**Product**
A folding pet grooming table with a tool basket underneath and a removable arm that holds the dog's neck loop.

**Who needs it and why**
Mobile groomers and small salons brush and clip small and medium dogs at standing height. They set the table up in a client's home, then pack it into a car.

**Volume**
- 3,000 a year.

**Table**
- Standing area at least 800 × 480 mm, with a grip for wet paws.
- Working height between 750 and 850 mm.
- Carries 150 kg spread over the top (a dog, plus people leaning on it) without permanent bending.
- With a dog on it, takes a 100 N push along its length without a leg folding.
- Stands firm on floors that are out of level by up to 8 mm.

**Transport**
- Folded, without arm and basket: no more than 1,050 × 620 × 110 mm.
- Complete mass no more than 20 kg.
- One person sets it up and folds it without tools.
- The legs stay shut while it is carried.

**Arm**
- Comes off, and also fits other tables that groomers own: edges 20 to 70 mm thick, no drilling.
- The point where the loop hooks on can be set anywhere from 600 to 850 mm above the top, and over at least 200 mm of the table's length.
- Holds a 250 N downward pull at any setting.
- Loops adjust for small and medium necks and unhook by hand.

**Basket**
- Holds 5 kg of tools, spread out, and lifts out by hand.

**Environment**
- Indoors, with wet dogs, loose hair, and daily wiping with water and disinfectant.

**Design reasoning**

**What the brief asks of the structure**

- 150 kg is 1,470 N. Spread out, each leg frame carries half, but I size a frame for all of it, since people lean at one end.
- A 100 N push may reach the floor through one frame only.
- The 250 N leash pull is worst with the hook farthest from the arm's post.

**1. Two leg frames that fold one over the other**

Scissor legs would cross at mid-height, where the basket belongs. Two end frames leave that space free.

Each frame is over 700 mm from hinge to floor, so under a top of even 1,050 mm they must overlap. They cannot nest in one plane, because each crossbar would cut through the other frame's uprights. So one frame hinges 32 mm below the board and the other 62 mm, one 30 mm tube lower. Folded depth is 20 + 62 + 15 = 97 mm.

Carried face up, frames held only by hinge friction can sink open, so a rubber strap, 30 × 3 mm, holds them. One end is screwed to the core. The other buttons over a screw head 220 mm away, and so the strap lies flat while the table stands. For folding it is unbuttoned and hangs, then goes round both bows to the same screw. That way is 272 mm long, so it stretches by 24%. At about 0.6 MPa it pulls 90 × 0.6 = 54 N and lifts the bows with 54 × (0.78 + 0.60) = 75 N, where frames and braces bear down with about 40 N. It adds 1 mm to the depth.

The top is 935 × 550 mm at a height of 800 mm. The legs lean 1.5° lengthwise and 4.5° sideways, which puts the foot centres about 705 × 467 mm apart.

**2. Tube that survives wet dogs and a full load on one frame**

Each frame is a bent bow with two uprights welded on, 240 mm apart. All are 304 stainless tube, 30 × 1 mm, so there is no coating to chip. With 1,470 N on one frame, each foot carries 735 N at 114 mm outside its upright: 735 × 114 / 639 mm³ = 131 MPa, against a proof stress of about 210. The whole load over one foot would give about 262 MPa, so the rating is for a spread load.

Rubber feet on M8 studs screw out for levelling. At 8 mm out, the stud still fills its 20 mm insert.

**3. A top that holds its screws**

The core is 18 mm birch plywood. With the full load at mid-span: 1,470 × 666 / 4 / 29,500 mm³ = 8 MPa. Strength would allow a thinner board, but the screws enter 13 mm and would come through a 12 mm one.

A 2 mm rubber mat is glued on. An aluminium band, bedded in sealant and held by 12 screws, keeps water out of the edge. It lies 0.2 mm below the mat, so the arm bears on the mat.

**4. Braces that lock with one push per frame**

A separate strut and latch at each leg would mean four operations. Instead, each frame has two knee braces joined by a tie bar, so one push straightens both.

- The links are 3 × 22 mm steel strip, 160 and 145 mm between pivots. They stop 2° past straight on a tab, so compression holds them there.
- A 100 N push loads each brace of the worse frame with 100 × 718 / 115 / 2 = 311 N. With half the rated load on that frame, the lean of its legs adds about 60 N in tension. I allow 400 N.
- A plain strip would buckle at π² × 210,000 × 49.5 / 305² = 1,100 N with pinned ends. At the knee the two links run 6 mm apart, so the brace will take less and must be tested.
- The knee lies 2.7 mm off the brace line, so the tab sees only 311 × 2.7 / 17 = 49 N.
- A spring leaf with a dimple snaps into each lower link and holds the knee against knocks. Release should take about 30 N on the tie bar.

**5. An arm that grips any edge**

A socket in the top would not serve other tables, so the arm has its own clamp. A one-piece post would be about 950 mm long and hang some 300 mm below the top when lowered. A 30 mm square post sliding in a 35 mm sleeve keeps the longest piece to 607 mm.

- The clamp opens from 14 to 80 mm.
- Tightening to 5 N m gives about 5 / (0.2 × 0.010) = 2.5 kN. The leash can add 250 × 194 / 64 = 0.8 kN, so I design for 3.3 kN.
- A drawn shoe welded to a flat sole forms a box 48 × 20 × 2 mm at its neck, about 1,600 mm³. At the sleeve it carries 3,300 × 45.5 + 250 × 303.5 = 226 N m, or 141 MPa. DC01 can only be counted on for 140, so the neck is too weak.
- The height knob pushes on the post's corner and seats it against two walls. At 3 N m the stud gives 1.9 kN and each wall 1.3 kN. With friction of 0.15 that holds about 680 N.

**6. A boom that needs no lock**

The boom pivots 33 mm behind the post's axis, so the leash pull seats it on the post's top. For storage it swings up and over.

At full reach the hook is 321 mm from the post's axis. The pivot bolt then holds 250 × 306 / 48 = 1.6 kN, and the boom sees 42 MPa. Two bolts, 15 mm apart, hold the 4 mm cheek plates to the post.

**7. A basket that lifts out**

The 650 × 320 mm basket rests on four pegs on the bows. It comes out before folding.

- The pegs stand 146 mm from the middle, outside the floor's edges at 143 mm, so tools at one side can't tip the basket. With pegs at 90 mm, about 0.87 × 90 / 53 = 1.5 kg there would tip it when empty.
- Slid over by its 7 mm of play, it still takes about 0.87 × 139 / 5 = 24 kg at the floor's edge to tip it.
- If the long wires carry all 49 N, the ends of the rim see 49 / 4 × (146 − 78) / 6.3 = 132 MPa. The wires themselves would see about 49 / 4 × 646 / 8 / 4.2 = 236 MPa, against a yield of 235.
- Folded, the left pegs lie 9 mm outside the right uprights.

**Making it at 3,000 a year**

- *Bows, uprights, pegs:* bent or sawn, drilled in jigs, TIG welded, polished. The bow's bend radius is two diameters.
- *Anchors, links, yokes, tall brackets:* pressed in dies from one 3 mm sheet, then zinc plated. Short brackets are laser-cut and folded.
- *Knee catches:* stamped and bent soft, then hardened.
- *Basket:* bent wire, resistance welded, powder coated. Every wire must touch those it crosses.
- *Clamp:* sawn tube, drawn shoe and laser-cut sole, MIG welded and powder coated. Threads are tapped after welding and masked.
- *Post, boom, slider:* stainless square tube, sawn and drilled.
- *Clamp screw, pad:* turned. *Cheeks:* laser-cut. *Loops:* cut and bar-tacked.
- *Knobs, handwheel, feet:* moulded over their screws.
- *Core, mat, band:* routed, die-cut, and bent on a form. The strap is die-cut too.

**Bought**

Screws, bolts, lock nuts, rivets, washers, levelling studs, tube inserts, boom plugs, the slider's nut and ring, snap hooks and webbing clips.

**Assembly**

1. Glue the mat to the core; bed and screw on the band.
2. Weld the bows, uprights and pegs; fit inserts and feet.
3. Rivet the brace sets and pin them to the uprights.
4. Screw on the brackets, bolt in the frames, screw down the anchors and the strap.
5. Weld and coat the basket; hang it on the pegs.
6. Weld and coat the clamp; run in its screw and peen the pad on.
7. Bolt post, cheeks and boom together; add plugs, slider, loops and the slider's knob.
8. Clamp the sleeve to the top, drop in the post, fit the height knob.

**Check against the brief**

- *Standing area and height:* met, 931 × 546 mm of mat at 800 mm, with 824 mm of its length clear of the arm's shoe. Grip for wet paws is to be tested on a mat with its anti-slip grain, which the model leaves off.
- *150 kg spread:* met by calculation, 131 MPa even with all of it on one frame. Missed for people leaning at one end, who can tip the table.
- *100 N push:* to be tested, for sway too; 400 N compares with 1,100 N for a plain strip, but the offset knee will take less.
- *Floor 8 mm out:* met, each foot screws out 8 mm with its insert still full.
- *Folded size:* met, 942 × 557 × 98 mm over the band's screw heads and the strap.
- *Mass:* estimated at 17.9 kg; to be weighed.
- *No tools, one person:* met in layout; release force to be tested.
- *Legs stay shut:* met by calculation with the strap buttoned, 75 N against about 40 N when carried face up. How well its rubber keeps its pull is to be tested, and whether its 7 mm hole stays on the 9 mm screw head, which it pulls at with 54 × 0.60 = 32 N. Without the strap, the frames can sink open face up, and on edge only the hinge friction holds them.
- *Edges 20 to 70 mm:* met, 14 to 80 mm.
- *Hook-on point:* met, about 485 to 940 mm high with 281 mm of travel.
- *250 N pull:* missed at the shoe's neck, 141 MPa against 140; shoe and sole need thicker sheet or a steel of higher yield. Grip of the height knob, snap hooks and stitching to be tested.
- *Loops:* met, one wide and one narrow, each with sliding clips and a snap hook. They are about 510 and 550 mm round, and the clips draw them in.
- *Basket, 5 kg spread:* lifts off its pegs by hand, but its strength isn't shown. How much load the rim's long sides take off the long wires has to be worked out, or those wires made 4 mm thick; the longer basket that comes with wider-set hinges bends its wires more and must be calculated again.
- *Wet use:* sealing to be tested, and the plated braces with disinfectant and hair on them. The core's underside is bare in the model and needs varnish.

**Weak spots**

- The top overhangs the foot centres by 115 mm at each end. Far less than 150 kg standing there tips the table. The frames must hinge nearer the ends, so that someone leaning there can't tip it; how far has to be worked out and tested, and the top's span and the basket grow with it. Folded, the bows lie 69 mm apart, so (69 − 15 − 12) / 2 = 21 mm further out the left pegs meet the right bow, and the fold must be laid out anew. More than 368 − 333 = 35 mm out, the left bow no longer lands on the right uprights either.
- With its knob loosened, the post sinks unless it is held. The sleeve needs a friction pad that carries post and boom; the model has none yet.
- A hard-tightened, well-greased clamp screw pulls more than 2.5 kN; the shoe's neck must be strengthened for that pull too, and then tested that way.

The model below still has the old hinge places and the weak shoe neck. I won't release it until they are put right.

design.py (build123d, millimetres) builds the pieces and their assembly, and ends with product, the parts list, where each made piece names the folder of its shop programs. Part 1 of 2:

FILE: design.py
"""Folding pet grooming table with a wire basket and a clamp-on arm."""
from math import acos, asin, atan2, cos, degrees, dist, radians, sin, sqrt, tan

from build123d import *


# Top
TOP_L, TOP_W, TOP_Z, TOP_R = 935, 550, 800, 25
MAT_T = 2  # flush with the core all round; its fine anti-slip grain is left off
CORE_T = 18
UNDER = TOP_Z - MAT_T - CORE_T
BAND_T, BAND_H, BAND_DROP = 2, 24, 0.2  # it lies below the mat's face, so the clamp doesn't bear on it
BAND_Z = TOP_Z - BAND_DROP - BAND_H / 2
BAND_SCREW_X, BAND_SCREW_Y = 392, 197
SEAM, SEAM_SCREW_Y = 1, 20  # the band's ends meet at the left end
BAND_SCREW_D, BAND_SCREW_L, BAND_HOLE, BAND_PILOT, BAND_PILOT_L = 3.9, 19, 4.2, 2.8, 20
SCREW_D, SCREW_L, SCREW_HOLE, PILOT, PILOT_L = 4.8, 16, 5.3, 3.4, 14  # under the top

# Leg frames; a frame's origin is the middle of its bow
TUBE_D = 30
TUBE_T = 1
BOW_X, BOW_Z, BOW_HALF, BOW_R = 343, 365, 205, 60
LEAN, SPLAY = 1.5, 4.5
UPRIGHT_Y, SADDLE_TIP, STUB = 120, 6, 15
HINGE_DEPTH = {"right": 32, "left": 62}  # the left frame hangs a tube lower, and folds over the right one
BRACE_H = {"right": 187, "left": 174}
PEG_D, PEG_Y, PEG_IN, PEG_OUT, PEG_H, PEG_R = 4, 146, 11, 27, 12, 5  # outside the edges of the basket's floor, so it can't tip
FOOT_D, FOOT_H, BEAD_R, CUP_D = 40, 19, 4, 35
CUP_GRIP = 0.4  # the cup hugs the tube, so the foot can't shake round
FOOT_BASE, FOOT_SKIN, FOOT_BOLT_L = 7, 3, 30  # the foot levels by 10 with its cup still on the tube
DISC_D, DISC_T, DISC_HOLE, DISC_PCD = 28, 2, 4, 18  # the bolt's head spreads the leg's load over the rubber
INSERT_LIP, INSERT_L = 2, 18
RIB_GRIP = 0.03  # the ribs of inserts and plug are 0.5 oversize, and drawn as they lie in the tube

# Hinges and braces, all of one sheet
SHEET, BEND_R, CORNER_R = 3, 3, 4
PIN_D, PIN_PLAY, BOLT_L, WASHER_T = 6, 0.2, 50, 1  # a pivot's bolt runs right through the ring of its lock nut
TENON_D, RIVET_PLAY = 4.5, 0.1  # a link turns on its rivet's shoulder, and only the tenon is set
BRACKET_W, BRACKET_GAP = 30, TUBE_D + 2 * WASHER_T  # as drawn up by the bolt's lock nut
EAR_W, EAR_X = 22, 26
STRIP_W, UPPER_L, LOWER_L, TIE_L = 22, 160, 145, 38  # tie bar and catches swing clear of the left hinges' nuts and bolts
PAST_CENTRE = 2  # the knee stops so far past straight, with the tab flat on the floor of the notch
TAB_X, TAB_W, TAB_L, RELIEF_W, RELIEF_D, NOTCH_W = 17, 10, 6, 3, 8.5, 18
SPACER_T, KNEE_WASHER_T, WAVE_T, WAVE_GAP, END_FLOAT = 5, 1.6, 0.5, 0.7, 0.2
CATCH_T, CATCH_W, CATCH_ROOT, CATCH_X, CATCH_R = 0.8, 11, 6, 30, 2  # a leaf on the yoke, measured from the knee
CATCH_TAIL, CATCH_RIVET = 14, 3
DIMPLE_D, DIMPLE_H, SEAT_D, CATCH_PRELOAD = 3.4, 2, 6, 0.3  # its 45 degree dimple snaps into a hole of the lower link
KNEE_GAP = CATCH_T + KNEE_WASHER_T + WAVE_GAP
CATCH_LIFT = KNEE_GAP + (SEAT_D - DIMPLE_D) / 2 + CATCH_PRELOAD - DIMPLE_H - CATCH_T
CATCH_RISE = degrees(asin(CATCH_LIFT / (CATCH_X - CATCH_ROOT)))
ANCHOR_DEPTH, ANCHOR_L, ANCHOR_SCREWS = 13, 48, (14, 38)
LINK_Y = UPRIGHT_Y - TUBE_D / 2 - SPACER_T  # outer faces
YOKE_Y = LINK_Y - SHEET - KNEE_GAP
ANCHOR_Y = YOKE_Y - SHEET - WAVE_GAP

# Strap for the folded frames, as thick as the sheet, so the same screws suit it; its last hole buttons over a screw's head
STRAP_X, STRAP_L, STRAP_W, STRAP_R = 22.5, 265, 30, 6
STRAP_SCREWS = [(-95, -8, SCREW_HOLE), (-95, 8, SCREW_HOLE), (125, 0, 7)]

# Basket; its origin is the middle of the rim
RIM_D, RIM_X, RIM_Y, RIM_R = 4, 323, 158, 10
BUTT = 0.2  # the rim is butt welded shut; drawn as it leaves the bender
CROSS_D, CROSS_N, CROSS_PITCH = 2.5, 32, 19.5
LONG_D, LONG_N, LONG_PITCH = 3.5, 4, 78
BASKET_LIFT, BASKET_SWING = 70, 22
BASKET_H, WALL_ANGLE, WIRE_R, WIRE_LAP = 42, 75, 5, 1
SET_DOWN = 0.04
RIM_Z = BOW_Z + (PEG_D + RIM_D) / 2 / cos(radians(LEAN)) - (BOW_X - RIM_X) * tan(radians(LEAN))

# Clamp
SLEEVE, JAW, POST, BOOM, SLIDER = (35, 2, 4), (22, 3, 4), (30, 2.5, 4), (28, 2.5, 4), (34, 2.5, 4)
THROAT_X = TOP_L / 2 + 1  # the sleeve stands clear of the band
ARM_X = THROAT_X + SLEEVE[0] / 2
SLEEVE_Z, SLEEVE_L = 677, 607
JAW_Z, JAW_L, JAW_REACH, BUSH_D = 702, 64, 45.5, 15
JAW_IN = SLEEVE[0] - SLEEVE[1]  # the jaw passes through the front wall and is welded to the back wall too
TUBE_PLAY, OPENING_R = 0.6, 3  # in the openings that take stock tube; the welds fill it
NUT_D, NUT_L, NUT_V = 16, 17, 7  # the height knob's nut straddles the sleeve's corner with a V
SHOE_T, SHOE_H, SHOE_EDGE, SOLE_LIP, SOLE_VENT, WELD_GAP = 2, 18, 5, 3, 4, 0.1
SHOE_BACK, SHOE_NECK, SHOE_WAIST, SHOE_SHOULDER, SHOE_WING, SHOE_NOSE = 24, 24, -36, (-50, 58), (-104, 67), -124
SHOE_R, SHOE_COVE = 9, 16
CLAMP_D, CLAMP_PITCH, CLAMP_L, CLAMP_THREAD, CLAMP_CHAMFER = 10, 1.5, 117, 88, 1
KNURL_L, SPIGOT_D, SPIGOT_L, PEEN_D, PEEN_H = 20, 5, 3.3, 7.5, 1.2
PAD_D, PAD_H, PAD_WEB, PAD_RECESS, PAD_HOLE, PAD_CHAMFER = 40, 7, 3, 10, 5.3, 0.5
CLAMP_X = THROAT_X - JAW_REACH

# Post, boom and slider
POST_TOP, POST_TRAVEL = 1561, 220
POST_L = 600
BOOM_Z = POST_TOP + BOOM[0] / 2
BOOM_L, BOOM_TAIL, PIVOT_X = 392, 13, 33
PLUG_LIP, PLUG_L = 2, 9
CHEEK_T, CHEEK_L, CHEEK_H, CHEEK_RADII, CHEEK_BOLTS = 4, 67, 71, (2, 15, 54), (32, 47)
CHEEK_BOLT_L = 45  # these two are drawn up tight
SLIDER_X, SLIDER_L = 250, 50
HEIGHT_KNOB_Z = 1252
EYE_D, EYE_R, EYE_LEG = 4, 6, 11
RING_D, RING_R, RING_L = 4, 6, 15

# Knobs: radius, skirt height, dome height, flutes, flute radius, flute depth, lobe radius
HANDWHEEL = (32, 15, 5, 10, 8, 1.5, 6)
HEIGHT_KNOB = (19, 10, 6, 6, 10, 1.5, 6)
SLIDER_KNOB = (24, 12, 7, 5, 9, 5, 4.5)
CROWN_D, CROWN_H, CROWN_BLEND = 15, 10, 3  # on the slider knob
KNOB_WALL, KNOB_EDGE, KNOB_DRAFT, RIB_T = 2.5, 3.2, 2, 1.5  # hollow underside
HUB_D = {10: (15, 16), 8: (15, 21), 6: (12, 15)}  # by thread: at its end and at its root
HUB_OUT = {10: 4, 8: 4, 6: 0}
STUD_L = {8: 30, 6: 40}

# Leashes: hook size, webbing width, length, where the loop opens, its half angle, thickness of the hook
WIDE = (1, 20, 503, 262, 6, 5)
NARROW = (0.55, 10, 490, 215, 0.8, 3.5)
WEB_T, WEB_GAP, SEWN_L, EYE_PLAY = 1.5, 0.2, 30, 0.75
TACKS, TACK_W, TACK_H = 3, 2.5, 0.15  # bar tacks through both ends and the strand between them
BUCKLE_Z, KEEPER_Z, SLIDE_Z = 76, 207, (120, 195)  # the clips only set the neck size, and carry no end
HOOK_R, HOOK_BOLT, HOOK_BODY, HOOK_L, GATE, SWIVEL_W, SWIVEL_H, SWIVEL_WIRE = 8, 4, 8, 77, 12, 31, 15, 3
NARROW_TILT = 5

# ISO 4017 bolts and DIN 6330 nuts by thread: across flats, head height, nut height, pitch, clearance hole
HEX = {6: (10, 4, 9, 1, 6.6), 8: (13, 5.3, 12, 1.25, 9)}
UP = (Align.CENTER, Align.CENTER, Align.MIN)
DOWN = (Align.CENTER, Align.CENTER, Align.MAX)


def polar(length, angle):
    return Vector(length * cos(radians(angle)), length * sin(radians(angle)))


def corner(tube):
    """From the axis of a square tube to its rounded corner."""
    side, _, r = tube
    return (side / 2 - r) * sqrt(2) + r


# Bent stock is (plane, start, heading, moves); a move is a straight length or (angle, radius).
def trough(plane, half, leg, angle, r):
    cut = r * tan(radians(angle / 2))
    return plane, polar(leg, 180 - angle) - (half, 0), -angle, [leg - cut, (angle, r), 2 * (half - cut), (angle, r), leg - cut]


def hoop(x, y, r, gap):
    half, turn = y - r - gap / 2, (90, r)
    return Plane.XY, Vector(-x, -gap / 2), -90, [half, turn, 2 * (x - r), turn, 2 * (y - r), turn, 2 * (x - r), turn, half]


def basket_wall(rim, d, depth):
    """A wire that lies depth below the rim and laps its inner side."""
    a, apart = radians(WALL_ANGLE), (RIM_D + d) / 2 - SET_DOWN
    leg = (depth + apart * cos(a)) / sin(a)
    return rim - apart * sin(a) - leg * cos(a), leg + WIRE_LAP, WALL_ANGLE, WIRE_R


def webbing(size, width, length, opens, angle, wire):
    """Over the swivel's bar, down round the loop and right back up: both ends lie on the standing strand."""
    over, apart, r, a = (SWIVEL_WIRE + WEB_T) / 2 + EYE_PLAY, WEB_T + WEB_GAP, 20, radians(angle)
    tuck, tucked = 12, radians(12)
    slant = (2 * over - apart - (over + r) * (1 - cos(tucked))) / sin(tucked)
    start = Vector(apart - over, -(over + r) * sin(tucked) - slant * cos(tucked) - SEWN_L)
    rise, spread = length - opens - r * sin(a), apart / 2 + r * (1 - cos(a))
    end_r = (rise * tan(a) + spread) / (cos(a) + (1 + sin(a)) * tan(a))
    side = (rise - end_r * (1 + sin(a))) / cos(a)
    loop = [(angle, r), side, (-180 - 2 * angle, end_r), side, (angle, r)]
    return Plane.YZ, start, 90, [SEWN_L, (-tuck, r), slant, (180 + tuck, over), opens, *loop, opens + start.Y + SEWN_L]


TILT = acos(cos(radians(LEAN)) * cos(radians(SPLAY)))
SOLE_Z = BEAD_R * (1 - cos(TILT)) + (FOOT_D / 2 - BEAD_R) * sin(TILT)  # the foot stands on its bead
LEG_L = (BOW_Z - SOLE_Z) / cos(TILT) - FOOT_BASE - INSERT_LIP
LONG_DEPTH = BASKET_H + (CROSS_D + LONG_D) / 2 - SET_DOWN
BOW = trough(Plane((0, 0, 0), (0, 1, 0), (-1, 0, 0)), BOW_HALF, LEG_L, 90 - SPLAY, BOW_R)
PEG = Plane.XZ, Vector(-PEG_IN, 0), 180, [PEG_OUT - PEG_IN - PEG_R, (-90, PEG_R), PEG_H - PEG_R]
BAND = hoop((TOP_L - BAND_T) / 2, (TOP_W - BAND_T) / 2, TOP_R - BAND_T / 2, SEAM)
RIM = hoop(RIM_X, RIM_Y, RIM_R, BUTT)
CROSS_WIRE = trough(Plane.YZ, *basket_wall(RIM_Y, CROSS_D, BASKET_H))
LONG_WIRE = trough(Plane.XZ, *basket_wall(RIM_X, LONG_D, LONG_DEPTH))
EYE = Plane.XZ, Vector(-EYE_R, 0), -90, [EYE_LEG, (180, EYE_R), EYE_LEG]

SIDES = {"right": Rot(0, 0, 0), "left": Rot(0, 0, 180)}
FRAME = Pos(BOW_X, 0, BOW_Z) * Rot(0, -LEAN, 0)
HINGE_H = {side: (UNDER - depth - BOW_Z) / cos(radians(LEAN)) for side, depth in HINGE_DEPTH.items()}


def linkage(side):
    """Places of hinge, anchor pivot, yoke, lower link and leg pivot."""
    hinge, pivot = FRAME * Pos(0, 0, HINGE_H[side]), FRAME * Pos(0, 0, BRACE_H[side])
    span = Vector(UPPER_L, 0) + polar(LOWER_L, PAST_CENTRE)
    drop = UNDER - ANCHOR_DEPTH - pivot.position.Z
    anchor = Pos(pivot.position.X - sqrt(span.length**2 - drop**2), 0, UNDER - ANCHOR_DEPTH)
    yoke = anchor * Rot(0, degrees(asin(drop / span.length) + atan2(span.Y, span.X)), 0)
    link = yoke * Pos(UPPER_L, 0, 0) * Rot(0, -PAST_CENTRE, 0)
    return [SIDES[side] * place for place in (Pos(hinge.position), anchor, yoke, link, pivot)]


HINGE, ANCHOR, YOKE, LINK, PIVOT = (dict(zip(SIDES, places)) for places in zip(*map(linkage, SIDES)))
PAIR = (-1, 1)
BRACKETS = {s: [HINGE[s] * Pos(0, k * UPRIGHT_Y, HINGE_DEPTH[s]) for k in PAIR] for s in SIDES}
ANCHORS = [ANCHOR[s] * Rot(0, 0, 90 - 90 * k) * Pos(0, ANCHOR_Y, ANCHOR_DEPTH) for s in SIDES for k in PAIR]
TOP_SCREWS = [(b * Pos(k * EAR_X, 0, 0)).position for s in SIDES for b in BRACKETS[s] for k in PAIR]
TOP_SCREWS += [(a * Pos(0, -y, 0)).position for a in ANCHORS for y in ANCHOR_SCREWS]
TOP_SCREWS += [Vector(x, y, UNDER) for x, y, _ in STRAP_SCREWS]
BAND_SCREWS = [Plane((x * BAND_SCREW_X, k * TOP_W / 2, BAND_Z), z_dir=(0, k, 0)) for k in PAIR for x in (-1, 0, 1)]
BAND_SCREWS += [Plane((k * TOP_L / 2, y * BAND_SCREW_Y, BAND_Z), z_dir=(k, 0, 0)) for k in PAIR for y in PAIR]
BAND_SCREWS += [Plane((-TOP_L / 2, y * SEAM_SCREW_Y, BAND_Z), z_dir=(-1, 0, 0)) for y in PAIR]


def bent(plane, start, heading, moves, section):
    """The section, swept along the bent centre line."""
    at, way = start, polar(1, heading)
    with BuildLine() as line:
        for move in moves:
            edge = JernArc(at, way, move[1], move[0]) if isinstance(move, tuple) else Line(at, at + way * move)
            at, way = edge @ 1, edge % 1
    path = plane * line.wire()
    across = Plane(plane.from_local_coords(start), plane.z_dir, plane.from_local_coords(polar(1, heading)) - plane.origin)
    with BuildPart() as part:
        sweep(across * section, path)
    return part.part


def bar(d, wall=None):
    with BuildSketch() as section:
        Circle(d / 2)
        if wall:
            Circle(d / 2 - wall, mode=Mode.SUBTRACT)
    return section.sketch


def square(tube):
    side, wall, r = tube
    with BuildSketch() as section:
        RectangleRounded(side, side, r)
        RectangleRounded(side - 2 * wall, side - 2 * wall, r - wall, mode=Mode.SUBTRACT)
    return section.sketch


def top_outline(inset):
    with BuildSketch() as outline:
        RectangleRounded(TOP_L - 2 * inset, TOP_W - 2 * inset, TOP_R - inset)
    return outline.sketch


def make_core():
    holes = [Pos(0, 0, -UNDER) * p.offset(-BAND_T).location for p in BAND_SCREWS]
    with BuildPart() as core:
        extrude(top_outline(BAND_T), CORE_T)
        with Locations(*[(p.X, p.Y) for p in TOP_SCREWS]):
            Cylinder(PILOT / 2, PILOT_L, align=UP, mode=Mode.SUBTRACT)
        with Locations(*holes):
            Cylinder(BAND_PILOT / 2, BAND_PILOT_L, align=DOWN, mode=Mode.SUBTRACT)
    return core.part


def make_mat():
    with BuildPart() as mat:
        extrude(top_outline(BAND_T), MAT_T)
    return mat.part


def make_leg_strap():
    """As it lies under the core while the table stands."""
    with BuildPart() as strap:
        with BuildSketch():
            with Locations((STRAP_X, 0)):
                RectangleRounded(STRAP_L, STRAP_W, STRAP_R)
            for x, y, d in STRAP_SCREWS:
                with Locations((x, y)):
                    Circle(d / 2, mode=Mode.SUBTRACT)
        extrude(amount=-SHEET)
    return strap.part


def make_edge_band():
    strip = bent(*BAND, Rectangle(BAND_H, BAND_T))
    with BuildPart() as band:
        add(strip)
        with Locations(*[Pos(0, 0, -BAND_Z) * p.location for p in BAND_SCREWS]):
            Cylinder(BAND_HOLE / 2, 3 * BAND_T, mode=Mode.SUBTRACT)
    return band.part


def make_bow():
    tube = bent(*BOW, bar(TUBE_D, TUBE_T))
    with BuildPart() as bow:
        add(tube)
        with BuildSketch(Plane.YZ):
            with GridLocations(2 * PEG_Y, 0, 2, 1):
                Circle((PEG_D + PIN_PLAY) / 2)
        extrude(amount=-TUBE_D, mode=Mode.SUBTRACT)
    return bow.part


def make_upright(side):
    with BuildPart() as upright:
        with BuildSketch(Plane.XY.offset(SADDLE_TIP)):
            add(bar(TUBE_D, TUBE_T))
        extrude(amount=HINGE_H[side] + STUB - SADDLE_TIP)
        with BuildSketch(Plane.XZ):
            Circle(TUBE_D / 2)
            with Locations((0, BRACE_H[side]), (0, HINGE_H[side])):
                Circle((PIN_D + PIN_PLAY) / 2)
        extrude(amount=TUBE_D, both=True, mode=Mode.SUBTRACT)
    return upright.part


def make_peg():
    return bent(*PEG, bar(PEG_D))


def make_foot():
    """A rubber cup, moulded over the head of its levelling bolt."""
    bolt = FOOT_BOLT * make_foot_bolt()
    with BuildPart() as foot:
        with BuildSketch(Plane.XZ) as profile:
            Polygon((0, 0), (FOOT_D / 2 - BEAD_R, 0), (CUP_D / 2 + 0.5, BEAD_R), (CUP_D / 2, FOOT_H), ((TUBE_D - CUP_GRIP) / 2, FOOT_H),
                    ((TUBE_D - CUP_GRIP) / 2, FOOT_BASE), (0, FOOT_BASE), align=None)
            with Locations((FOOT_D / 2 - BEAD_R, BEAD_R)):
                Circle(BEAD_R)
            fillet(profile.vertices().sort_by_distance((CUP_D / 2, 2 * BEAD_R))[0], BEAD_R)
        revolve()
        add(bolt, mode=Mode.SUBTRACT)
    return foot.part


def make_bracket(side):
    depth, outer = HINGE_DEPTH[side] + STUB, BRACKET_GAP / 2 + SHEET
    with BuildPart() as bracket:
        with BuildSketch(Plane.YZ) as channel:
            Polygon((-outer, -depth), (-BRACKET_GAP / 2, -depth), (-BRACKET_GAP / 2, -SHEET), (BRACKET_GAP / 2, -SHEET),
                    (BRACKET_GAP / 2, -depth), (outer, -depth), (outer, 0), (-outer, 0), align=None)
            fillet(channel.vertices().group_by(Axis.Y)[1], BEND_R)
            fillet(channel.vertices().group_by(Axis.Y)[-1], BEND_R + SHEET)
        extrude(amount=BRACKET_W / 2, both=True)
        fillet(bracket.edges().filter_by(Axis.Y).group_by(Axis.Z)[0], CORNER_R)
        with BuildSketch():
            SlotCenterToCenter(2 * EAR_X, EAR_W)
            with GridLocations(2 * EAR_X, 0, 2, 1):
                Circle(SCREW_HOLE / 2, mode=Mode.SUBTRACT)
        extrude(amount=-SHEET)
        with Locations(Plane.XZ.shift_origin((0, 0, -HINGE_DEPTH[side]))):
            Cylinder((PIN_D + PIN_PLAY) / 2, 3 * outer, mode=Mode.SUBTRACT)
    return bracket.part


def make_anchor():
    depth = ANCHOR_DEPTH + STRIP_W / 2
    with BuildPart() as anchor:
        with BuildSketch(Plane.YZ) as angle:
            Polygon((0, 0), (-ANCHOR_L, 0), (-ANCHOR_L, -SHEET), (-SHEET, -SHEET), (-SHEET, -depth), (0, -depth), align=None)
            fillet(angle.vertices().sort_by_distance((-SHEET, -SHEET))[0], BEND_R)
            fillet(angle.vertices().sort_by_distance((0, 0))[0], BEND_R + SHEET)
        extrude(amount=STRIP_W / 2, both=True)
        fillet(anchor.edges().filter_by(Axis.Y).group_by(Axis.Z)[0] + anchor.edges().filter_by(Axis.Z).group_by(Axis.Y)[0], CORNER_R)
        with Locations(*[(0, -y) for y in ANCHOR_SCREWS]):
            Hole(SCREW_HOLE / 2)
        with Locations(Plane.XZ.shift_origin((0, 0, -ANCHOR_DEPTH))):
            Hole((TENON_D + RIVET_PLAY) / 2)
    return anchor.part


YOKE_HOLES = [(0, PIN_D + PIN_PLAY), (UPPER_L - CATCH_TAIL, CATCH_RIVET + RIVET_PLAY), (UPPER_L, TENON_D + RIVET_PLAY)]

def make_yoke():
    """Both upper links and the tie bar, bent from one strip, with a stop tab beyond each knee."""
    edge, end, inner, tab_x = STRIP_W / 2, UPPER_L + TIE_L, YOKE_Y - SHEET, UPPER_L + TAB_X
    root = edge - RELIEF_D + RELIEF_W / 2
    with BuildPart() as yoke:
        with BuildSketch() as plan:
            Polygon((0, YOKE_Y), (0, inner), (end - SHEET, inner), (end - SHEET, 0), (end, 0), (end, YOKE_Y), align=None)
            fillet(plan.vertices().sort_by_distance((end - SHEET, inner))[0], BEND_R)
            fillet(plan.vertices().sort_by_distance((end, YOKE_Y))[0], BEND_R + SHEET)
        extrude(amount=edge, both=True)
        with BuildSketch(Plane.XZ.offset(-YOKE_Y)):
            Circle(edge)
        extrude(amount=SHEET)
        with BuildSketch(Plane.XZ.offset(-YOKE_Y)):
            for x, d in YOKE_HOLES:
                with Locations((x, 0)):
                    Circle(d / 2)
            with Locations((tab_x, root)):
                Rectangle(TAB_W + 2 * RELIEF_W, RELIEF_D, align=(Align.CENTER, Align.MIN))
                with GridLocations(TAB_W + RELIEF_W, 0, 2, 1):
                    Circle(RELIEF_W / 2)
        extrude(amount=SHEET, mode=Mode.SUBTRACT)
        with BuildSketch(Plane.YZ.offset(tab_x)) as tab:
            Polygon((inner, root), (YOKE_Y, root), (YOKE_Y, edge - SHEET), (YOKE_Y + TAB_L, edge - SHEET), (YOKE_Y + TAB_L, edge),
                    (inner, edge), align=None)
            fillet(tab.vertices().sort_by_distance((YOKE_Y, edge - SHEET))[0], BEND_R)
            fillet(tab.vertices().sort_by_distance((inner, edge))[0], BEND_R + SHEET)
        extrude(amount=TAB_W / 2, both=True)
        mirror(about=Plane.XZ)
    return yoke.part


def link_outline():
    with BuildSketch() as outline:
        with Locations((LOWER_L / 2, 0)):
            SlotCenterToCenter(LOWER_L, STRIP_W)
        with Locations(Rot(0, 0, -PAST_CENTRE) * Pos(TAB_X, STRIP_W / 2)):
            RectangleRounded(NOTCH_W, 2 * SHEET, SHEET / 2, mode=Mode.SUBTRACT)
        with Locations((0, 0), (LOWER_L, 0)):
            Circle((PIN_D + PIN_PLAY) / 2, mode=Mode.SUBTRACT)
        with Locations(polar(CATCH_X, -PAST_CENTRE)):
            Circle(SEAT_D / 2, mode=Mode.SUBTRACT)
    return outline.sketch


def make_lower_link():
    with BuildPart() as link:
        extrude(link_outline(), SHEET)
    return link.part


def catch_outline():
    with BuildSketch() as outline:
        with Locations(((CATCH_X - CATCH_TAIL) / 2, 0)):
            SlotCenterToCenter(CATCH_X + CATCH_TAIL, CATCH_W)
        Circle((TENON_D + RIVET_PLAY) / 2, mode=Mode.SUBTRACT)
        with Locations((-CATCH_TAIL, 0)):
            Circle((CATCH_RIVET + RIVET_PLAY) / 2, mode=Mode.SUBTRACT)
    return outline.sketch

def make_knee_catch():
    """Drawn free, so its dimple stands in the rim of the link's hole by the preload. The knee is the origin."""
    back, arm = CATCH_TAIL + CATCH_W, CATCH_X - CATCH_ROOT
    strip = bent(Plane.XZ, Vector(-back, CATCH_T / 2), 0, [back + CATCH_ROOT, (CATCH_RISE, CATCH_R + CATCH_T / 2), arm + CATCH_W], Rectangle(2 * CATCH_W, CATCH_T))
    tip = Pos(CATCH_ROOT, 0, 0) * Rot(0, -CATCH_RISE, 0) * Pos(arm, 0, 0)
    with BuildPart() as catch:
        add(strip)
        extrude(catch_outline(), 2 * KNEE_GAP, mode=Mode.INTERSECT)
        for z, mode in ((CATCH_T, Mode.ADD), (0, Mode.SUBTRACT)):
            with Locations(tip * Pos(0, 0, z - CATCH_T / 2)):
                Cone(DIMPLE_D / 2 + DIMPLE_H + CATCH_T / 2, DIMPLE_D / 2, DIMPLE_H + CATCH_T / 2, align=UP, mode=mode)
    return catch.part


def make_rim():
    return bent(*RIM, bar(RIM_D))


def make_cross_wire():
    return bent(*CROSS_WIRE, bar(CROSS_D))


def make_long_wire():
    return bent(*LONG_WIRE, bar(LONG_D))


def opening(tube, loose_side):
    """The tube lies against one side of it, and all the play is on the other."""
    with BuildSketch() as outline:
        with Locations(polar(TUBE_PLAY / 2, loose_side)):
            RectangleRounded(tube[0] + TUBE_PLAY, tube[0] + TUBE_PLAY, OPENING_R)
    return outline.sketch


def make_sleeve():
    with BuildPart() as sleeve:
        extrude(square(SLEEVE), SLEEVE_L)
        with BuildSketch(Plane.YZ.shift_origin((0, 0, JAW_Z - SLEEVE_Z))):
            add(opening(JAW, 90))
        extrude(amount=-SLEEVE[0], mode=Mode.SUBTRACT)
        with Locations(SLEEVE_CORNER):
            Cylinder(HEX[8][4] / 2, SLEEVE[0], align=UP, mode=Mode.SUBTRACT)
    return sleeve.part


def make_sleeve_nut():
    """The root of its V is z = 0."""
    with BuildPart() as nut:
        with Locations((0, 0, -NUT_V)):
            Cylinder(NUT_D / 2, NUT_L, align=UP)
        with BuildSketch(Plane.XZ):
            Polygon((0, 0), (-NUT_V, -NUT_V), (NUT_V, -NUT_V), align=None)
        extrude(amount=NUT_D, both=True, mode=Mode.SUBTRACT)
        Hole(8 / 2)
    return nut.part


def make_jaw():
    with BuildPart() as jaw:
        with BuildSketch(Plane.YZ.offset(JAW_IN)):
            add(square(JAW))
        extrude(amount=-JAW_IN - JAW_L)
        with Locations((-JAW_REACH, 0)):
            Hole((BUSH_D + WELD_GAP) / 2)
    return jaw.part


def make_jaw_bush():
    with BuildPart() as bush:
        Cylinder(BUSH_D / 2, JAW[0])
        Hole(CLAMP_D / 2)
    return bush.part


def shoe_outline(grow=0):
    """A fan in front of the sleeve's axis, and a neck round it."""
    half = [SHOE_WING, SHOE_SHOULDER, (SHOE_WAIST, SHOE_NECK), (SHOE_BACK, SHOE_NECK)]
    points = half + [(x, -y) for x, y in half[::-1]]
    with BuildSketch() as outline:
        with BuildLine():
            Polyline(*points)
            ThreePointArc(points[-1], (SHOE_NOSE, 0), points[0])
        make_face()
        for point, r in zip(points, (SHOE_R, SHOE_COVE, SHOE_COVE, SHOE_R, SHOE_R, SHOE_COVE, SHOE_COVE, SHOE_R)):
            fillet(outline.vertices().sort_by_distance(point)[0], r)
        if grow:
            offset(amount=grow)
    return outline.sketch


def shoe_form(inset):
    with BuildPart() as form:
        extrude(shoe_outline(-inset), SHOE_H - inset, dir=(0, 0, 1))
        fillet(form.edges().group_by(Axis.Z)[-1], SHOE_EDGE - inset)
    return form.part


def make_shoe():
    with BuildPart() as shoe:
        add(shoe_form(0))
        add(shoe_form(SHOE_T), mode=Mode.SUBTRACT)
        extrude(opening(SLEEVE, 0), SHOE_H, mode=Mode.SUBTRACT)
    return shoe.part


def sole_outline():
    with BuildSketch() as outline:
        add(shoe_outline(SOLE_LIP))
        add(opening(SLEEVE, 0), mode=Mode.SUBTRACT)
        with Locations((SHOE_WAIST, 0)):
            Circle(SOLE_VENT / 2, mode=Mode.SUBTRACT)  # vent for welding
    return outline.sketch


def make_sole():
    with BuildPart() as sole:
        extrude(sole_outline(), SHOE_T, dir=(0, 0, 1))
    return sole.part


def make_clamp_screw(peened=True):
    """M10, knurled where the handwheel grips it; the shoulder under the pad is z = 0."""
    with BuildPart() as screw:
        Cylinder(CLAMP_D / 2, CLAMP_L, align=DOWN)
        chamfer(screw.edges().filter_by(GeomType.CIRCLE), CLAMP_CHAMFER)
        Cylinder(SPIGOT_D / 2, SPIGOT_L, align=UP)
        with Locations((0, 0, SPIGOT_L)):
            d = PEEN_D if peened else SPIGOT_D
            Cylinder(d / 2, PEEN_H * (PEEN_D / d) ** 2, align=UP)
    return screw.part


def make_pad():
    with BuildPart() as pad:
        Cylinder(PAD_D / 2, PAD_H, align=UP)
        chamfer(pad.edges().filter_by(GeomType.CIRCLE).sort_by(Axis.Z)[-1], PAD_CHAMFER)
        with Locations((0, 0, PAD_H)):
            CounterBoreHole(PAD_HOLE / 2, PAD_RECESS / 2, PAD_H - PAD_WEB)
    return pad.part


def knob_form(knob, inset):
    """A fluted, domed body that stands on z = 0."""
    r, skirt, dome, flutes, flute_r, flute_depth, lobe_r = knob
    height, sphere_r = skirt + dome, (r**2 + dome**2) / (2 * dome)
    with BuildPart() as form:
        for z in (0, height):
            less = inset + z * tan(radians(KNOB_DRAFT))
            with BuildSketch(Plane.XY.offset(z)) as outline:
                Circle(r - less)
                with PolarLocations(r + flute_r - flute_depth, flutes):
                    Circle(flute_r + less, mode=Mode.SUBTRACT)
                fillet(outline.vertices(), lobe_r - less)
        loft(ruled=True)
        with Locations((0, 0, height - sphere_r)):
            Sphere(sphere_r - inset, rotation=(90, 90, 0), mode=Mode.INTERSECT)
        fillet(form.faces().filter_by(GeomType.SPHERE)[0].outer_wire().edges(), KNOB_EDGE - inset)
    return form.part


def make_knob(knob, thread, steel, crown=0):
    """A shell with a ribbed hub, moulded over its screw."""
    r, skirt, dome, flutes = knob[:4]
    inside = skirt + dome - KNOB_WALL
    with BuildPart() as rib:
        with BuildSketch(Plane.XY.offset(inside)):
            Rectangle(r, RIB_T, align=(Align.MIN, Align.CENTER))
        extrude(amount=1 - inside, taper=0.75)
    with BuildPart() as room:
        add(knob_form(knob, KNOB_WALL))
        with PolarLocations(HUB_D[thread][0] / 4, flutes if flutes < 8 else flutes // 2, 180 / flutes):
            add(rib.part, mode=Mode.SUBTRACT)
    with BuildPart() as shell:
        add(knob_form(knob, 0))
        add(room.part, mode=Mode.SUBTRACT)
        with Locations((0, 0, -HUB_OUT[thread])):
            Cone(*(d / 2 for d in HUB_D[thread]), HUB_OUT[thread] + inside, align=UP)
        if crown:
            with Locations((0, 0, inside)):
                Cone(CROWN_D / 2 + 0.5, CROWN_D / 2, KNOB_WALL + crown, align=UP)
            fillet(shell.edges(Select.NEW).group_by(Axis.Z)[-1], CROWN_BLEND)
            fillet(shell.edges().group_by(Axis.Z)[-1], 2)
        add(steel, mode=Mode.SUBTRACT)
    return shell.part


def make_handwheel():
    return make_knob(HANDWHEEL, 10, WHEEL_SCREW * make_clamp_screw())


def make_height_knob():
    return make_knob(HEIGHT_KNOB, 8, STUD[8] * make_hex_bolt(8, STUD_L[8]))


def make_slider_knob():
    return make_knob(SLIDER_KNOB, 6, STUD[6] * make_hex_bolt(6, STUD_L[6]), CROWN_H)


def make_post():
    """Its top is z = 0."""
    with BuildPart() as post:
        extrude(square(POST), -POST_L)
        with BuildSketch(Plane.XZ):
            with Locations(*[(0, BOOM[0] / 2 - z) for z in CHEEK_BOLTS]):
                Circle((PIN_D + PIN_PLAY) / 2)
        extrude(amount=POST[0], both=True, mode=Mode.SUBTRACT)
    return post.part


CHEEK_PINS = [(PIVOT_X, 0), *[(0, -z) for z in CHEEK_BOLTS]]


def cheek_outline():
    """About the point where the axes of post and boom cross."""
    small, top, sweep_r = CHEEK_RADII
    with BuildSketch() as outline:
        with Locations((-POST[0] / 2, BOOM[0] / 2)):
            Rectangle(CHEEK_L, CHEEK_H, align=(Align.MIN, Align.MAX))
        fillet(outline.vertices().group_by(Axis.X)[-1].sort_by(Axis.Y)[0], sweep_r)
        fillet(outline.vertices().group_by(Axis.X)[-1].sort_by(Axis.Y)[-1], top)
        fillet(outline.vertices().group_by(Axis.X)[0], small)
        with Locations(*CHEEK_PINS):
            Circle((PIN_D + PIN_PLAY) / 2, mode=Mode.SUBTRACT)
    return outline.sketch


def make_cheek():
    with BuildPart() as cheek:
        extrude(cheek_outline(), CHEEK_T)
    return cheek.part


def make_boom():
    """Its pivot is the origin."""
    with BuildPart() as boom:
        with BuildSketch(Plane.YZ.offset(BOOM_TAIL)):
            add(square(BOOM))
        extrude(amount=-BOOM_L)
        with Locations(Plane.XZ):
            Hole((PIN_D + PIN_PLAY) / 2)
    return boom.part


def make_slider():
    with BuildPart() as slider:
        with BuildSketch(Plane.YZ):
            add(square(SLIDER))
        extrude(amount=SLIDER_L / 2, both=True)
        Cylinder(HEX[6][4] / 2, SLIDER[0], align=UP, mode=Mode.SUBTRACT)
    return slider.part


def make_eye():
    return bent(*EYE, bar(EYE_D))


def make_loop(leash):
    _, tail, _, _ = path = webbing(*leash)
    strap, apart = bent(*path, Rectangle(leash[1], WEB_T)), WEB_T + WEB_GAP
    with BuildPart() as loop:
        add(strap)
        with BuildSketch(Plane.XZ.offset(apart - tail.X)):
            with Locations((0, tail.Y + SEWN_L / 2)):
                with GridLocations(0, SEWN_L / TACKS, 1, TACKS):
                    SlotOverall(leash[1] - 2, TACK_W)
        extrude(amount=apart + WEB_T / 2 + TACK_H, both=True)
    return loop.part


# Bought parts
def make_hex_bolt(d, length):
    flats, head = HEX[d][:2]
    with BuildPart() as bolt:
        with BuildSketch():
            RegularPolygon(flats / 2, 6, major_radius=False)
        extrude(amount=head)
        Cylinder(d / 2, length, align=DOWN)
    return bolt.part


def make_foot_bolt():
    with BuildPart() as bolt:
        Cylinder(DISC_D / 2, DISC_T, align=UP)
        with PolarLocations(DISC_PCD / 2, 3):
            Hole(DISC_HOLE / 2)
        Cylinder(8 / 2, FOOT_BOLT_L, align=DOWN)
    return bolt.part


def make_button_bolt(length):
    """ISO 7380 M6."""
    with BuildPart() as bolt:
        with BuildSketch(Plane.XZ):
            with BuildLine():
                rim = Polyline((2.4, 3.3), (0, 3.3), (0, -length), (PIN_D / 2, -length), (PIN_D / 2, 0), (5.25, 0), (5.25, 0.5))
                RadiusArc(rim @ 0, rim @ 1, 5.6)
            make_face()
        revolve()
        with BuildSketch(Plane.XY.offset(3.3)):
            RegularPolygon(2, 6, major_radius=False)
        extrude(amount=-2.1, mode=Mode.SUBTRACT)
    return bolt.part


def make_lock_nut():
    """ISO 10511 M6."""
    with BuildPart() as nut:
        with BuildSketch():
            RegularPolygon(HEX[6][0] / 2, 6, major_radius=False)
        extrude(amount=5.2)
        with Locations((0, 0, 5.2)):
            Cone(4.7, 4, 1.8, align=UP)
        Hole(PIN_D / 2)
    return nut.part


def make_nut(d):  # without its rounded end
    flats, _, height = HEX[d][:3]
    with BuildPart() as nut:
        with BuildSketch():
            RegularPolygon(flats / 2, 6, major_radius=False)
            Circle(d / 2, mode=Mode.SUBTRACT)
        extrude(amount=height)
    return nut.part


def make_screw(d, length):
    with BuildPart() as screw:
        with BuildSketch(Plane.XZ):
            Polygon((0, -length), (0.1 * d, -length), (d / 2, 0.8 * d - length), (d / 2, 0), (0.95 * d, 0), (0.95 * d, 0.48 * d),
                    (0.63 * d, 0.83 * d), (0, 0.83 * d), align=None)
        revolve()
        with BuildSketch(Plane.XY.offset(0.83 * d)):
            Rectangle(d, d / 5)
            Rectangle(d / 5, d)
        extrude(amount=-d / 2, mode=Mode.SUBTRACT)
    return screw.part


def make_pivot_rivet(shoulder, tenon=0):
    """Semi-tubular: its hollow tail is rolled over, and the shank doesn't swell. A link runs on the shoulder."""
    grip, r = shoulder + tenon, (TENON_D if tenon else PIN_D) / 2
    with BuildPart() as rivet:
        with Locations((0, 0, -0.9 * PIN_D)):
            Sphere(1.2 * PIN_D)
        split(bisect_by=Plane.XY)
        Cylinder(PIN_D / 2, shoulder, align=DOWN)
        Cylinder(r, grip, align=DOWN)
        with Locations((0, 0, -grip)):
            Cone(1.2 * r, 1.6 * r, 0.5 * r, align=DOWN)
            Cylinder(0.7 * r, r, mode=Mode.SUBTRACT)
    return rivet.part


def make_rivet(d, grip):
    with BuildPart() as rivet:
        with BuildSketch(Plane.XZ):
            with BuildLine():
                Polyline((0.875 * d, 0), (d / 2, 0), (d / 2, -grip), (0.875 * d, -grip))
                TangentArc((0, 0.6 * d), (0.875 * d, 0), tangent=(1, 0))
                TangentArc((0, -grip - 0.6 * d), (0.875 * d, -grip), tangent=(1, 0))
                Line((0, 0.6 * d), (0, -grip - 0.6 * d))
            make_face()
        revolve()
    return rivet.part


def make_ring():
    with BuildSketch(Plane.YZ) as oval:
        SlotCenterToCenter(RING_L, 2 * RING_R, rotation=90)
    path = oval.sketch.wire()
    with BuildPart() as ring:
        with BuildSketch(Plane(path @ 0, z_dir=path % 0)):
            Circle(RING_D / 2)
        sweep(path=path)
    return ring.part


def make_washer(bore, d, t):
    with BuildPart() as washer:
        Cylinder(d / 2, t, align=UP)
        Hole(bore / 2)
    return washer.part


def make_spacer():
    """A saddle washer: flat for the link, hollow for the upright."""
    with BuildPart() as spacer:
        Cylinder(14 / 2, 2 * SPACER_T, align=UP)
        Hole(6.4 / 2)
        with Locations((0, 0, SPACER_T + TUBE_D / 2)):
            Cylinder(TUBE_D / 2, TUBE_D, rotation=(90, 0, 0), mode=Mode.SUBTRACT)
    return spacer.part


def make_tube_insert():
    with BuildPart() as insert:
        Cylinder(TUBE_D / 2, INSERT_LIP, align=UP)
        Cylinder(TUBE_D / 2 - 2 * TUBE_T, INSERT_LIP + INSERT_L, align=UP)
        with Locations(*[(0, 0, INSERT_LIP + INSERT_L * n / 3) for n in (1, 2, 3)]):
            Cylinder(TUBE_D / 2 - TUBE_T + RIB_GRIP, 3, align=DOWN)
        Hole(8 / 2)
    return insert.part


def make_plug():
    side, wall, r = BOOM
    with BuildPart() as plug:
        with BuildSketch():
            RectangleRounded(side, side, r)
        extrude(amount=PLUG_LIP)
        with BuildSketch():
            add(square((side - 2 * wall - 1, 1, r - wall)))
        extrude(amount=-PLUG_L)
        with BuildSketch(*[Plane.XY.offset(-PLUG_L * n / 3) for n in (1, 2, 3)]):
            add(square((side - 2 * wall + 2 * RIB_GRIP, 1, r - wall)))
        extrude(amount=1)
    return plug.part


def barrel(size):
    """A snap hook's tip, with z along its barrel."""
    return Pos(0, 0, -HOOK_R * size) * Rot(0, -degrees(asin(HOOK_R / (HOOK_L - SWIVEL_H - HOOK_R))), 0) * Pos(-HOOK_R * size, 0, 0)


def make_snap_hook(size, wire, swivel_w, turn):
    """A swivel bolt snap; its origin is the middle of the wire that it hangs by."""
    # Its swivel turns on the barrel, and is drawn fixed
    r, bolt, gate, length, swivel_h = (size * v for v in (HOOK_R, HOOK_BOLT, GATE, HOOK_L, SWIVEL_H))
    crook = bent(Plane.XZ, Vector(0, 0), 90, [(-218, r), 2.3 * r], bar(wire))
    with BuildPart() as hook:
        with Locations(Rot(0, 0, turn) * barrel(size)):
            add(crook)
            with Locations((0, 0, -gate)):
                Cylinder(HOOK_BODY * size / 2, length - swivel_h - r - gate - 0.6 * size, align=DOWN)
                Cylinder(bolt / 2 + 0.1, 2 * gate, align=DOWN, mode=Mode.SUBTRACT)
                Box(2 * bolt, bolt / 2 + 0.2, 2 * gate, align=(Align.MAX, Align.CENTER, Align.MAX), mode=Mode.SUBTRACT)
        with BuildLine(Plane.XZ) as swivel:
            FilletPolyline(*[(x * swivel_w / 2, h - length) for x, h in ((-1, 0), (1, 0), (1, swivel_h), (-1, swivel_h))], radius=2, close=True)
        with BuildSketch(Plane.YZ.shift_origin((0, 0, -length))):
            Circle(SWIVEL_WIRE / 2)
        sweep(path=swivel.wire())
    return hook.part


def make_snap_bolt(size):
    wire, gate = HOOK_BOLT * size, GATE * size
    with BuildPart() as bolt:
        Cylinder(wire / 2, 2 * gate, align=DOWN)
        with Locations(Pos(0, 0, -2 * gate + wire) * Rot(0, -90, 0)):
            Cylinder(wire / 4, 2 * wire, align=UP)
            with Locations((0, 0, 2 * wire)):
                Sphere(0.8 * wire)
    return bolt.part


def make_adjuster(width, height, depth):
    """Grips both strands of a loop; its top is z = 0."""
    with BuildPart() as adjuster:
        Box(width + 5, depth, height, align=DOWN)
        fillet(adjuster.edges(), 1.5)
        Box(width + 1, 2 * WEB_T + WEB_GAP, height, align=DOWN, mode=Mode.SUBTRACT)
    return adjuster.part


# Places of the screws in their mouldings, and of the height knob on the sleeve's corner
FOOT_BOLT = Pos(0, 0, FOOT_SKIN + DISC_T) * Rot(180, 0, 0)
WHEEL_SCREW = Pos(0, 0, KNURL_L - HUB_OUT[10] - CLAMP_L) * Rot(180, 0, 0)
STUD = {d: Pos(0, 0, top - KNOB_WALL - HEX[d][1]) for d, top in ((8, sum(HEIGHT_KNOB[1:3])), (6, sum(SLIDER_KNOB[1:3]) + CROWN_H))}
SLEEVE_CORNER = Plane((0, 0, HEIGHT_KNOB_Z - SLEEVE_Z), (1, 1, 0), (1, -1, 0)).location


def across(place, y):
    """On the pivot through place, y from the table's middle, with z pointing outward."""
    return place * Pos(0, y, 0) * Rot(-90 if y > 0 else 90, 0, 0)


if __name__ == "__main__":
    frames = {s: SIDES[s] * FRAME for s in SIDES}
    feet = [frames[s] * Pos(0, k * BOW_HALF, 0) * Rot(k * SPLAY, 0, 0) * Pos(0, 0, -LEG_L - INSERT_LIP - FOOT_BASE) for s in SIDES for k in PAIR]
    hinges = [across(HINGE[s], k * UPRIGHT_Y) for s in SIDES for k in PAIR]
    knees = [across(YOKE[s] * Pos(UPPER_L, 0, 0), k * YOKE_Y) for s in SIDES for k in PAIR]
    basket = Pos(0, 0, RIM_Z)
    sleeve = Pos(ARM_X, 0, SLEEVE_Z)
    clamp_screw = Pos(CLAMP_X, 0, UNDER - PAD_H)
    height_stud = sleeve * SLEEVE_CORNER * Pos(0, 0, corner(POST) + STUD_L[8])
    head = Pos(ARM_X, 0, BOOM_Z)
    boom = head * Pos(PIVOT_X, 0, 0)
    slider = Pos(SLIDER_X, 0, BOOM_Z)
    slider_stud = slider * Pos(0, 0, BOOM[0] / 2 + STUD_L[6])
    eye = slider * Pos(0, 0, -SLIDER[0] / 2)

    ring = eye * Pos(0, 0, -EYE_LEG - EYE_R + (EYE_D + RING_D) / 2 - RING_R - RING_L / 2)
    big_hook = ring * Pos(0, 0, -RING_L / 2 - RING_R + (RING_D + WIDE[5]) / 2)
    wide = big_hook * Pos(SWIVEL_W / 2 - 2 - WIDE[1] / 2, 0, -HOOK_L - EYE_PLAY)
    small_hook = big_hook * Pos(4 - SWIVEL_W / 2, 0, -HOOK_L) * Rot(0, NARROW_TILT, 0) * Pos(0, 0, (SWIVEL_WIRE + NARROW[5]) / 2 + 0.02)
    narrow = small_hook * Pos(0, 0, -HOOK_L * NARROW[0] - EYE_PLAY)
    gates = {"Large": big_hook * barrel(WIDE[0]), "Small": small_hook * Rot(0, 0, 90) * barrel(NARROW[0])}
    strands = -(SWIVEL_WIRE + WEB_GAP) / 2 - WEB_T - EYE_PLAY

    hinge_grip, cheek_grip = BRACKET_GAP + 2 * SHEET, POST[0] + 2 * CHEEK_T
    leg_grip, catch_grip = TUBE_D + SPACER_T + SHEET + END_FLOAT, SHEET + CATCH_T
    knee_shoulder, anchor_shoulder = SHEET + WAVE_GAP + KNEE_WASHER_T, SHEET + WAVE_GAP
    band_screw, top_screw = make_screw(BAND_SCREW_D, BAND_SCREW_L), make_screw(SCREW_D, SCREW_L)
    bow, peg, foot, foot_bolt, insert = make_bow(), make_peg(), make_foot(), make_foot_bolt(), make_tube_insert()
    upright, bracket = {s: make_upright(s) for s in SIDES}, {s: make_bracket(s) for s in SIDES}
    anchor, yoke, link, catch, cheek, plug = make_anchor(), make_yoke(), make_lower_link(), make_knee_catch(), make_cheek(), make_plug()
    bolt, lock_nut, catch_rivet = make_button_bolt(BOLT_L), make_lock_nut(), make_rivet(CATCH_RIVET, catch_grip)
    leg_rivet, knee_rivet, anchor_rivet = make_pivot_rivet(leg_grip), make_pivot_rivet(knee_shoulder, catch_grip), make_pivot_rivet(anchor_shoulder, SHEET)
    washer, wave_washer, boom_washer = (make_washer(6.4, 12, t) for t in (KNEE_WASHER_T, WAVE_T, WASHER_T))
    hinge_washer, spacer = make_washer(6.4, 18, WASHER_T), make_spacer()

    cross_wire, long_wire, slide = make_cross_wire(), make_long_wire(), make_adjuster(NARROW[1], 14, 6)

    assembly = Compound(children=[
        Pos(0, 0, UNDER) * make_core(),  # Core-1
        Pos(0, 0, TOP_Z - MAT_T) * make_mat(),  # Mat-1
        Pos(0, 0, BAND_Z) * make_edge_band(),  # Edge band-1
        *[p.location * band_screw for p in BAND_SCREWS],  # Band screw
        *[p * bracket["right"] for p in BRACKETS["right"]],  # Short bracket
        *[p * bracket["left"] for p in BRACKETS["left"]],  # Tall bracket
        *[p * anchor for p in ANCHORS],  # Anchor
        *[Pos(p) * Rot(180, 0, 0) * Pos(0, 0, SHEET) * top_screw for p in TOP_SCREWS],  # Top screw
        Pos(0, 0, UNDER) * make_leg_strap(),  # Leg strap-1
        *[frames[s] * bow for s in SIDES],  # Bow
        *[frames["right"] * Pos(0, k * UPRIGHT_Y, 0) * upright["right"] for k in PAIR],  # Long upright
        *[frames["left"] * Pos(0, k * UPRIGHT_Y, 0) * upright["left"] for k in PAIR],  # Short upright
        *[frames[s] * Pos(0, k * PEG_Y, 0) * peg for s in SIDES for k in PAIR],  # Peg
        *[p * Pos(0, 0, FOOT_BASE) * insert for p in feet],  # Tube insert
        *[p * foot for p in feet],  # Foot
        *[p * FOOT_BOLT * foot_bolt for p in feet],  # Foot bolt
        *[YOKE[s] * yoke for s in SIDES],  # Yoke
        *[LINK[s] * Pos(0, k * (LINK_Y - SHEET / 2) + SHEET / 2, 0) * Rot(90, 0, 0) * link for s in SIDES for k in PAIR],  # Lower link
        *[p * Pos(0, 0, hinge_grip / 2) * bolt for p in hinges],  # Hinge bolt
        *[p * Rot(180, 0, 0) * Pos(0, 0, hinge_grip / 2) * lock_nut for p in hinges],  # Hinge nut
        *[p * Pos(0, 0, z) * hinge_washer for p in hinges for z in (TUBE_D / 2, -BRACKET_GAP / 2)],  # Hinge washer
        *[across(PIVOT[s], k * (LINK_Y - SHEET)) * Rot(180, 0, 0) * leg_rivet for s in SIDES for k in PAIR],  # Leg rivet
        *[across(PIVOT[s], k * LINK_Y) * spacer for s in SIDES for k in PAIR],  # Spacer
        *[p * catch for p in knees],  # Knee catch
        *[p * Pos(-CATCH_TAIL, 0, CATCH_T) * catch_rivet for p in knees],  # Catch rivet
        *[p * Pos(0, 0, KNEE_GAP + SHEET) * knee_rivet for p in knees],  # Knee rivet
        *[p * Pos(0, 0, CATCH_T) * washer for p in knees],  # Knee washer
        *[p * Pos(0, 0, KNEE_GAP - WAVE_GAP) * wave_washer for p in knees],  # Knee spring
        *[across(ANCHOR[s], k * YOKE_Y) * anchor_rivet for s in SIDES for k in PAIR],  # Anchor rivet
        *[across(ANCHOR[s], k * ANCHOR_Y) * wave_washer for s in SIDES for k in PAIR],  # Anchor washer
        basket * make_rim(),  # Rim-1
        *[basket * Pos(0, 0, -LONG_DEPTH) * p * long_wire for p in GridLocations(0, LONG_PITCH, 1, LONG_N)],  # Long wire
        *[basket * Pos(0, 0, -BASKET_H) * p * cross_wire for p in GridLocations(CROSS_PITCH, 0, CROSS_N, 1)],  # Cross wire
        sleeve * make_sleeve(),  # Sleeve-1
        Pos(ARM_X, 0, TOP_Z) * make_sole(),  # Sole-1
        Pos(ARM_X, 0, TOP_Z + SHOE_T) * make_shoe(),  # Shoe-1
        Pos(THROAT_X, 0, JAW_Z) * make_jaw(),  # Jaw-1
        Pos(CLAMP_X, 0, JAW_Z) * make_jaw_bush(),  # Jaw bush-1
        clamp_screw * make_clamp_screw(),  # Clamp screw-1
        clamp_screw * make_pad(),  # Pad-1
        clamp_screw * WHEEL_SCREW.inverse() * make_handwheel(),  # Handwheel-1
        sleeve * SLEEVE_CORNER * Pos(0, 0, SLEEVE[0] / sqrt(2)) * make_sleeve_nut(),  # Sleeve nut-1
        height_stud * make_hex_bolt(8, STUD_L[8]),  # Height stud-1
        height_stud * STUD[8].inverse() * make_height_knob(),  # Height knob-1
        Pos(ARM_X, 0, POST_TOP) * make_post(),  # Post-1
        *[head * Pos(0, k * (POST[0] + CHEEK_T) / 2 + CHEEK_T / 2, 0) * Rot(90, 0, 0) * cheek for k in PAIR],  # Cheek
        *[across(head * Pos(0, 0, -z), -cheek_grip / 2) * make_button_bolt(CHEEK_BOLT_L) for z in CHEEK_BOLTS],  # Cheek bolt
        across(boom, -cheek_grip / 2) * bolt,  # Boom bolt-1
        *[across(head * Pos(x, 0, z), cheek_grip / 2) * lock_nut for x, z in CHEEK_PINS],  # Cheek nut
        *[across(boom, k * BOOM[0] / 2) * boom_washer for k in PAIR],  # Boom washer
        boom * make_boom(),  # Boom-1
        *[boom * Pos(x, 0, 0) * Rot(0, 90 * k, 0) * plug for x, k in zip((BOOM_TAIL - BOOM_L, BOOM_TAIL), PAIR)],  # Plug
        slider * make_slider(),  # Slider-1
        slider * Pos(0, 0, SLIDER[0] / 2) * make_nut(6),  # Slider nut-1
        slider_stud * make_hex_bolt(6, STUD_L[6]),  # Slider stud-1
        slider_stud * STUD[6].inverse() * make_slider_knob(),  # Slider knob-1
        eye * make_eye(),  # Eye-1
        ring * make_ring(),  # Ring-1
        big_hook * make_snap_hook(WIDE[0], WIDE[5], SWIVEL_W, 0),  # Large snap-1
        gates["Large"] * make_snap_bolt(WIDE[0]),  # Large snap bolt-1
        wide * make_loop(WIDE),  # Wide loop-1
        wide * Pos(0, strands, -BUCKLE_Z) * make_adjuster(WIDE[1], 28, 12),  # Buckle-1
        wide * Pos(0, strands, -KEEPER_Z) * make_adjuster(WIDE[1], 42, 9),  # Keeper-1
        small_hook * make_snap_hook(NARROW[0], NARROW[5], NARROW[1] + 5, 90),  # Small snap-1
        gates["Small"] * make_snap_bolt(NARROW[0]),  # Small snap bolt-1
        narrow * make_loop(NARROW),  # Narrow loop-1
        *[narrow * Pos(0, strands, -z) * slide for z in SLIDE_Z],  # Strap slide
    ])

    def names(piece, *numbers):
        return [f"{piece}-{n}" for n in numbers]

    def each(piece, count):
        return names(piece, *range(1, count + 1))

    def way(place, axis=(0, 0, 1)):
        return (place * Pos(*axis)).position - place.position

    def put(copies, direction, travel):
        return {"put": copies, "from": direction, "travel": travel}

    def made(name, material, finish, **more):
        return {name: {"folder": name.lower().replace(" ", "_"), "material": material, "finish": finish, **more}}

    def knee_angle(side, fold):
        """How far the knee has broken when the frame has swung by fold."""
        pivot = HINGE[side] * Rot(0, fold, 0) * HINGE[side].inverse() * PIVOT[side]
        span = dist(pivot.position, ANCHOR[side].position)
        return 180 + PAST_CENTRE - degrees(acos((UPPER_L**2 + LOWER_L**2 - span**2) / (2 * UPPER_L * LOWER_L)))

    # The right frame folds until its pegs lie on the core, the left one until its bow lies on the right uprights.
    sag = asin((HINGE_DEPTH["right"] - PEG_OUT - PEG_D / 2) / (HINGE_H["right"] - PEG_H))
    overlap = HINGE["right"].position.X - HINGE["left"].position.X - HINGE_H["left"]
    lies = asin((HINGE_DEPTH["left"] - HINGE_DEPTH["right"] - TUBE_D + overlap * sag) / HINGE_H["left"])
    fold = {"right": 90 + LEAN + degrees(sag), "left": 90 + LEAN + degrees(lies)}
    knee = {s: knee_angle(s, fold[s]) for s in SIDES}
    two = {"right": (1, 2), "left": (3, 4)}
    one = {"right": 1, "left": 2}
    uprights = {"right": each("Long upright", 2), "left": each("Short upright", 2)}
    brackets = {"right": each("Short bracket", 2), "left": each("Tall bracket", 2)}
    stainless, plated, dark = "stainless steel 304", "zinc steel", "#4a4846 paint"
    wires = each("Cross wire", CROSS_N) + each("Long wire", LONG_N)
    basket_out = {"basket.slide": BASKET_LIFT, "basket.turn": BASKET_SWING}
    catches_out = {f"catch {n}": CATCH_RISE for n in range(1, 5)}
    clamp_open = 360 * (JAW_Z + JAW[0] / 2 - UNDER + PAD_H) / CLAMP_PITCH
    post_down = SLEEVE_Z + SLEEVE_L + CHEEK_H - BOOM_Z - BOOM[0] / 2
    # The boom folds over until the slider's knob meets the back of the post.
    crown = Vector(boom.position.X - SLIDER_X - CROWN_D / 2 + 2, BOOM[0] / 2 + STUD_L[6] + HEX[6][1] + KNOB_WALL)
    boom_fold = 270 - degrees(atan2(crown.Y, crown.X) - asin((PIVOT_X - POST[0] / 2) / crown.length))

    def unscrew(d, length):
        return {"pitch": HEX[d][3], "range": [0, 360 * (length + 0.5) / HEX[d][3]], "comes_out": True}

    def clip_in(copies, g, size, path):
        """Through the mouth of a snap, with its bolt drawn back."""
        return {"put": copies, "path": path, "aside": {f"{g} snap bolt-1": way(gates[g], (0, 0, -GATE * size))}}
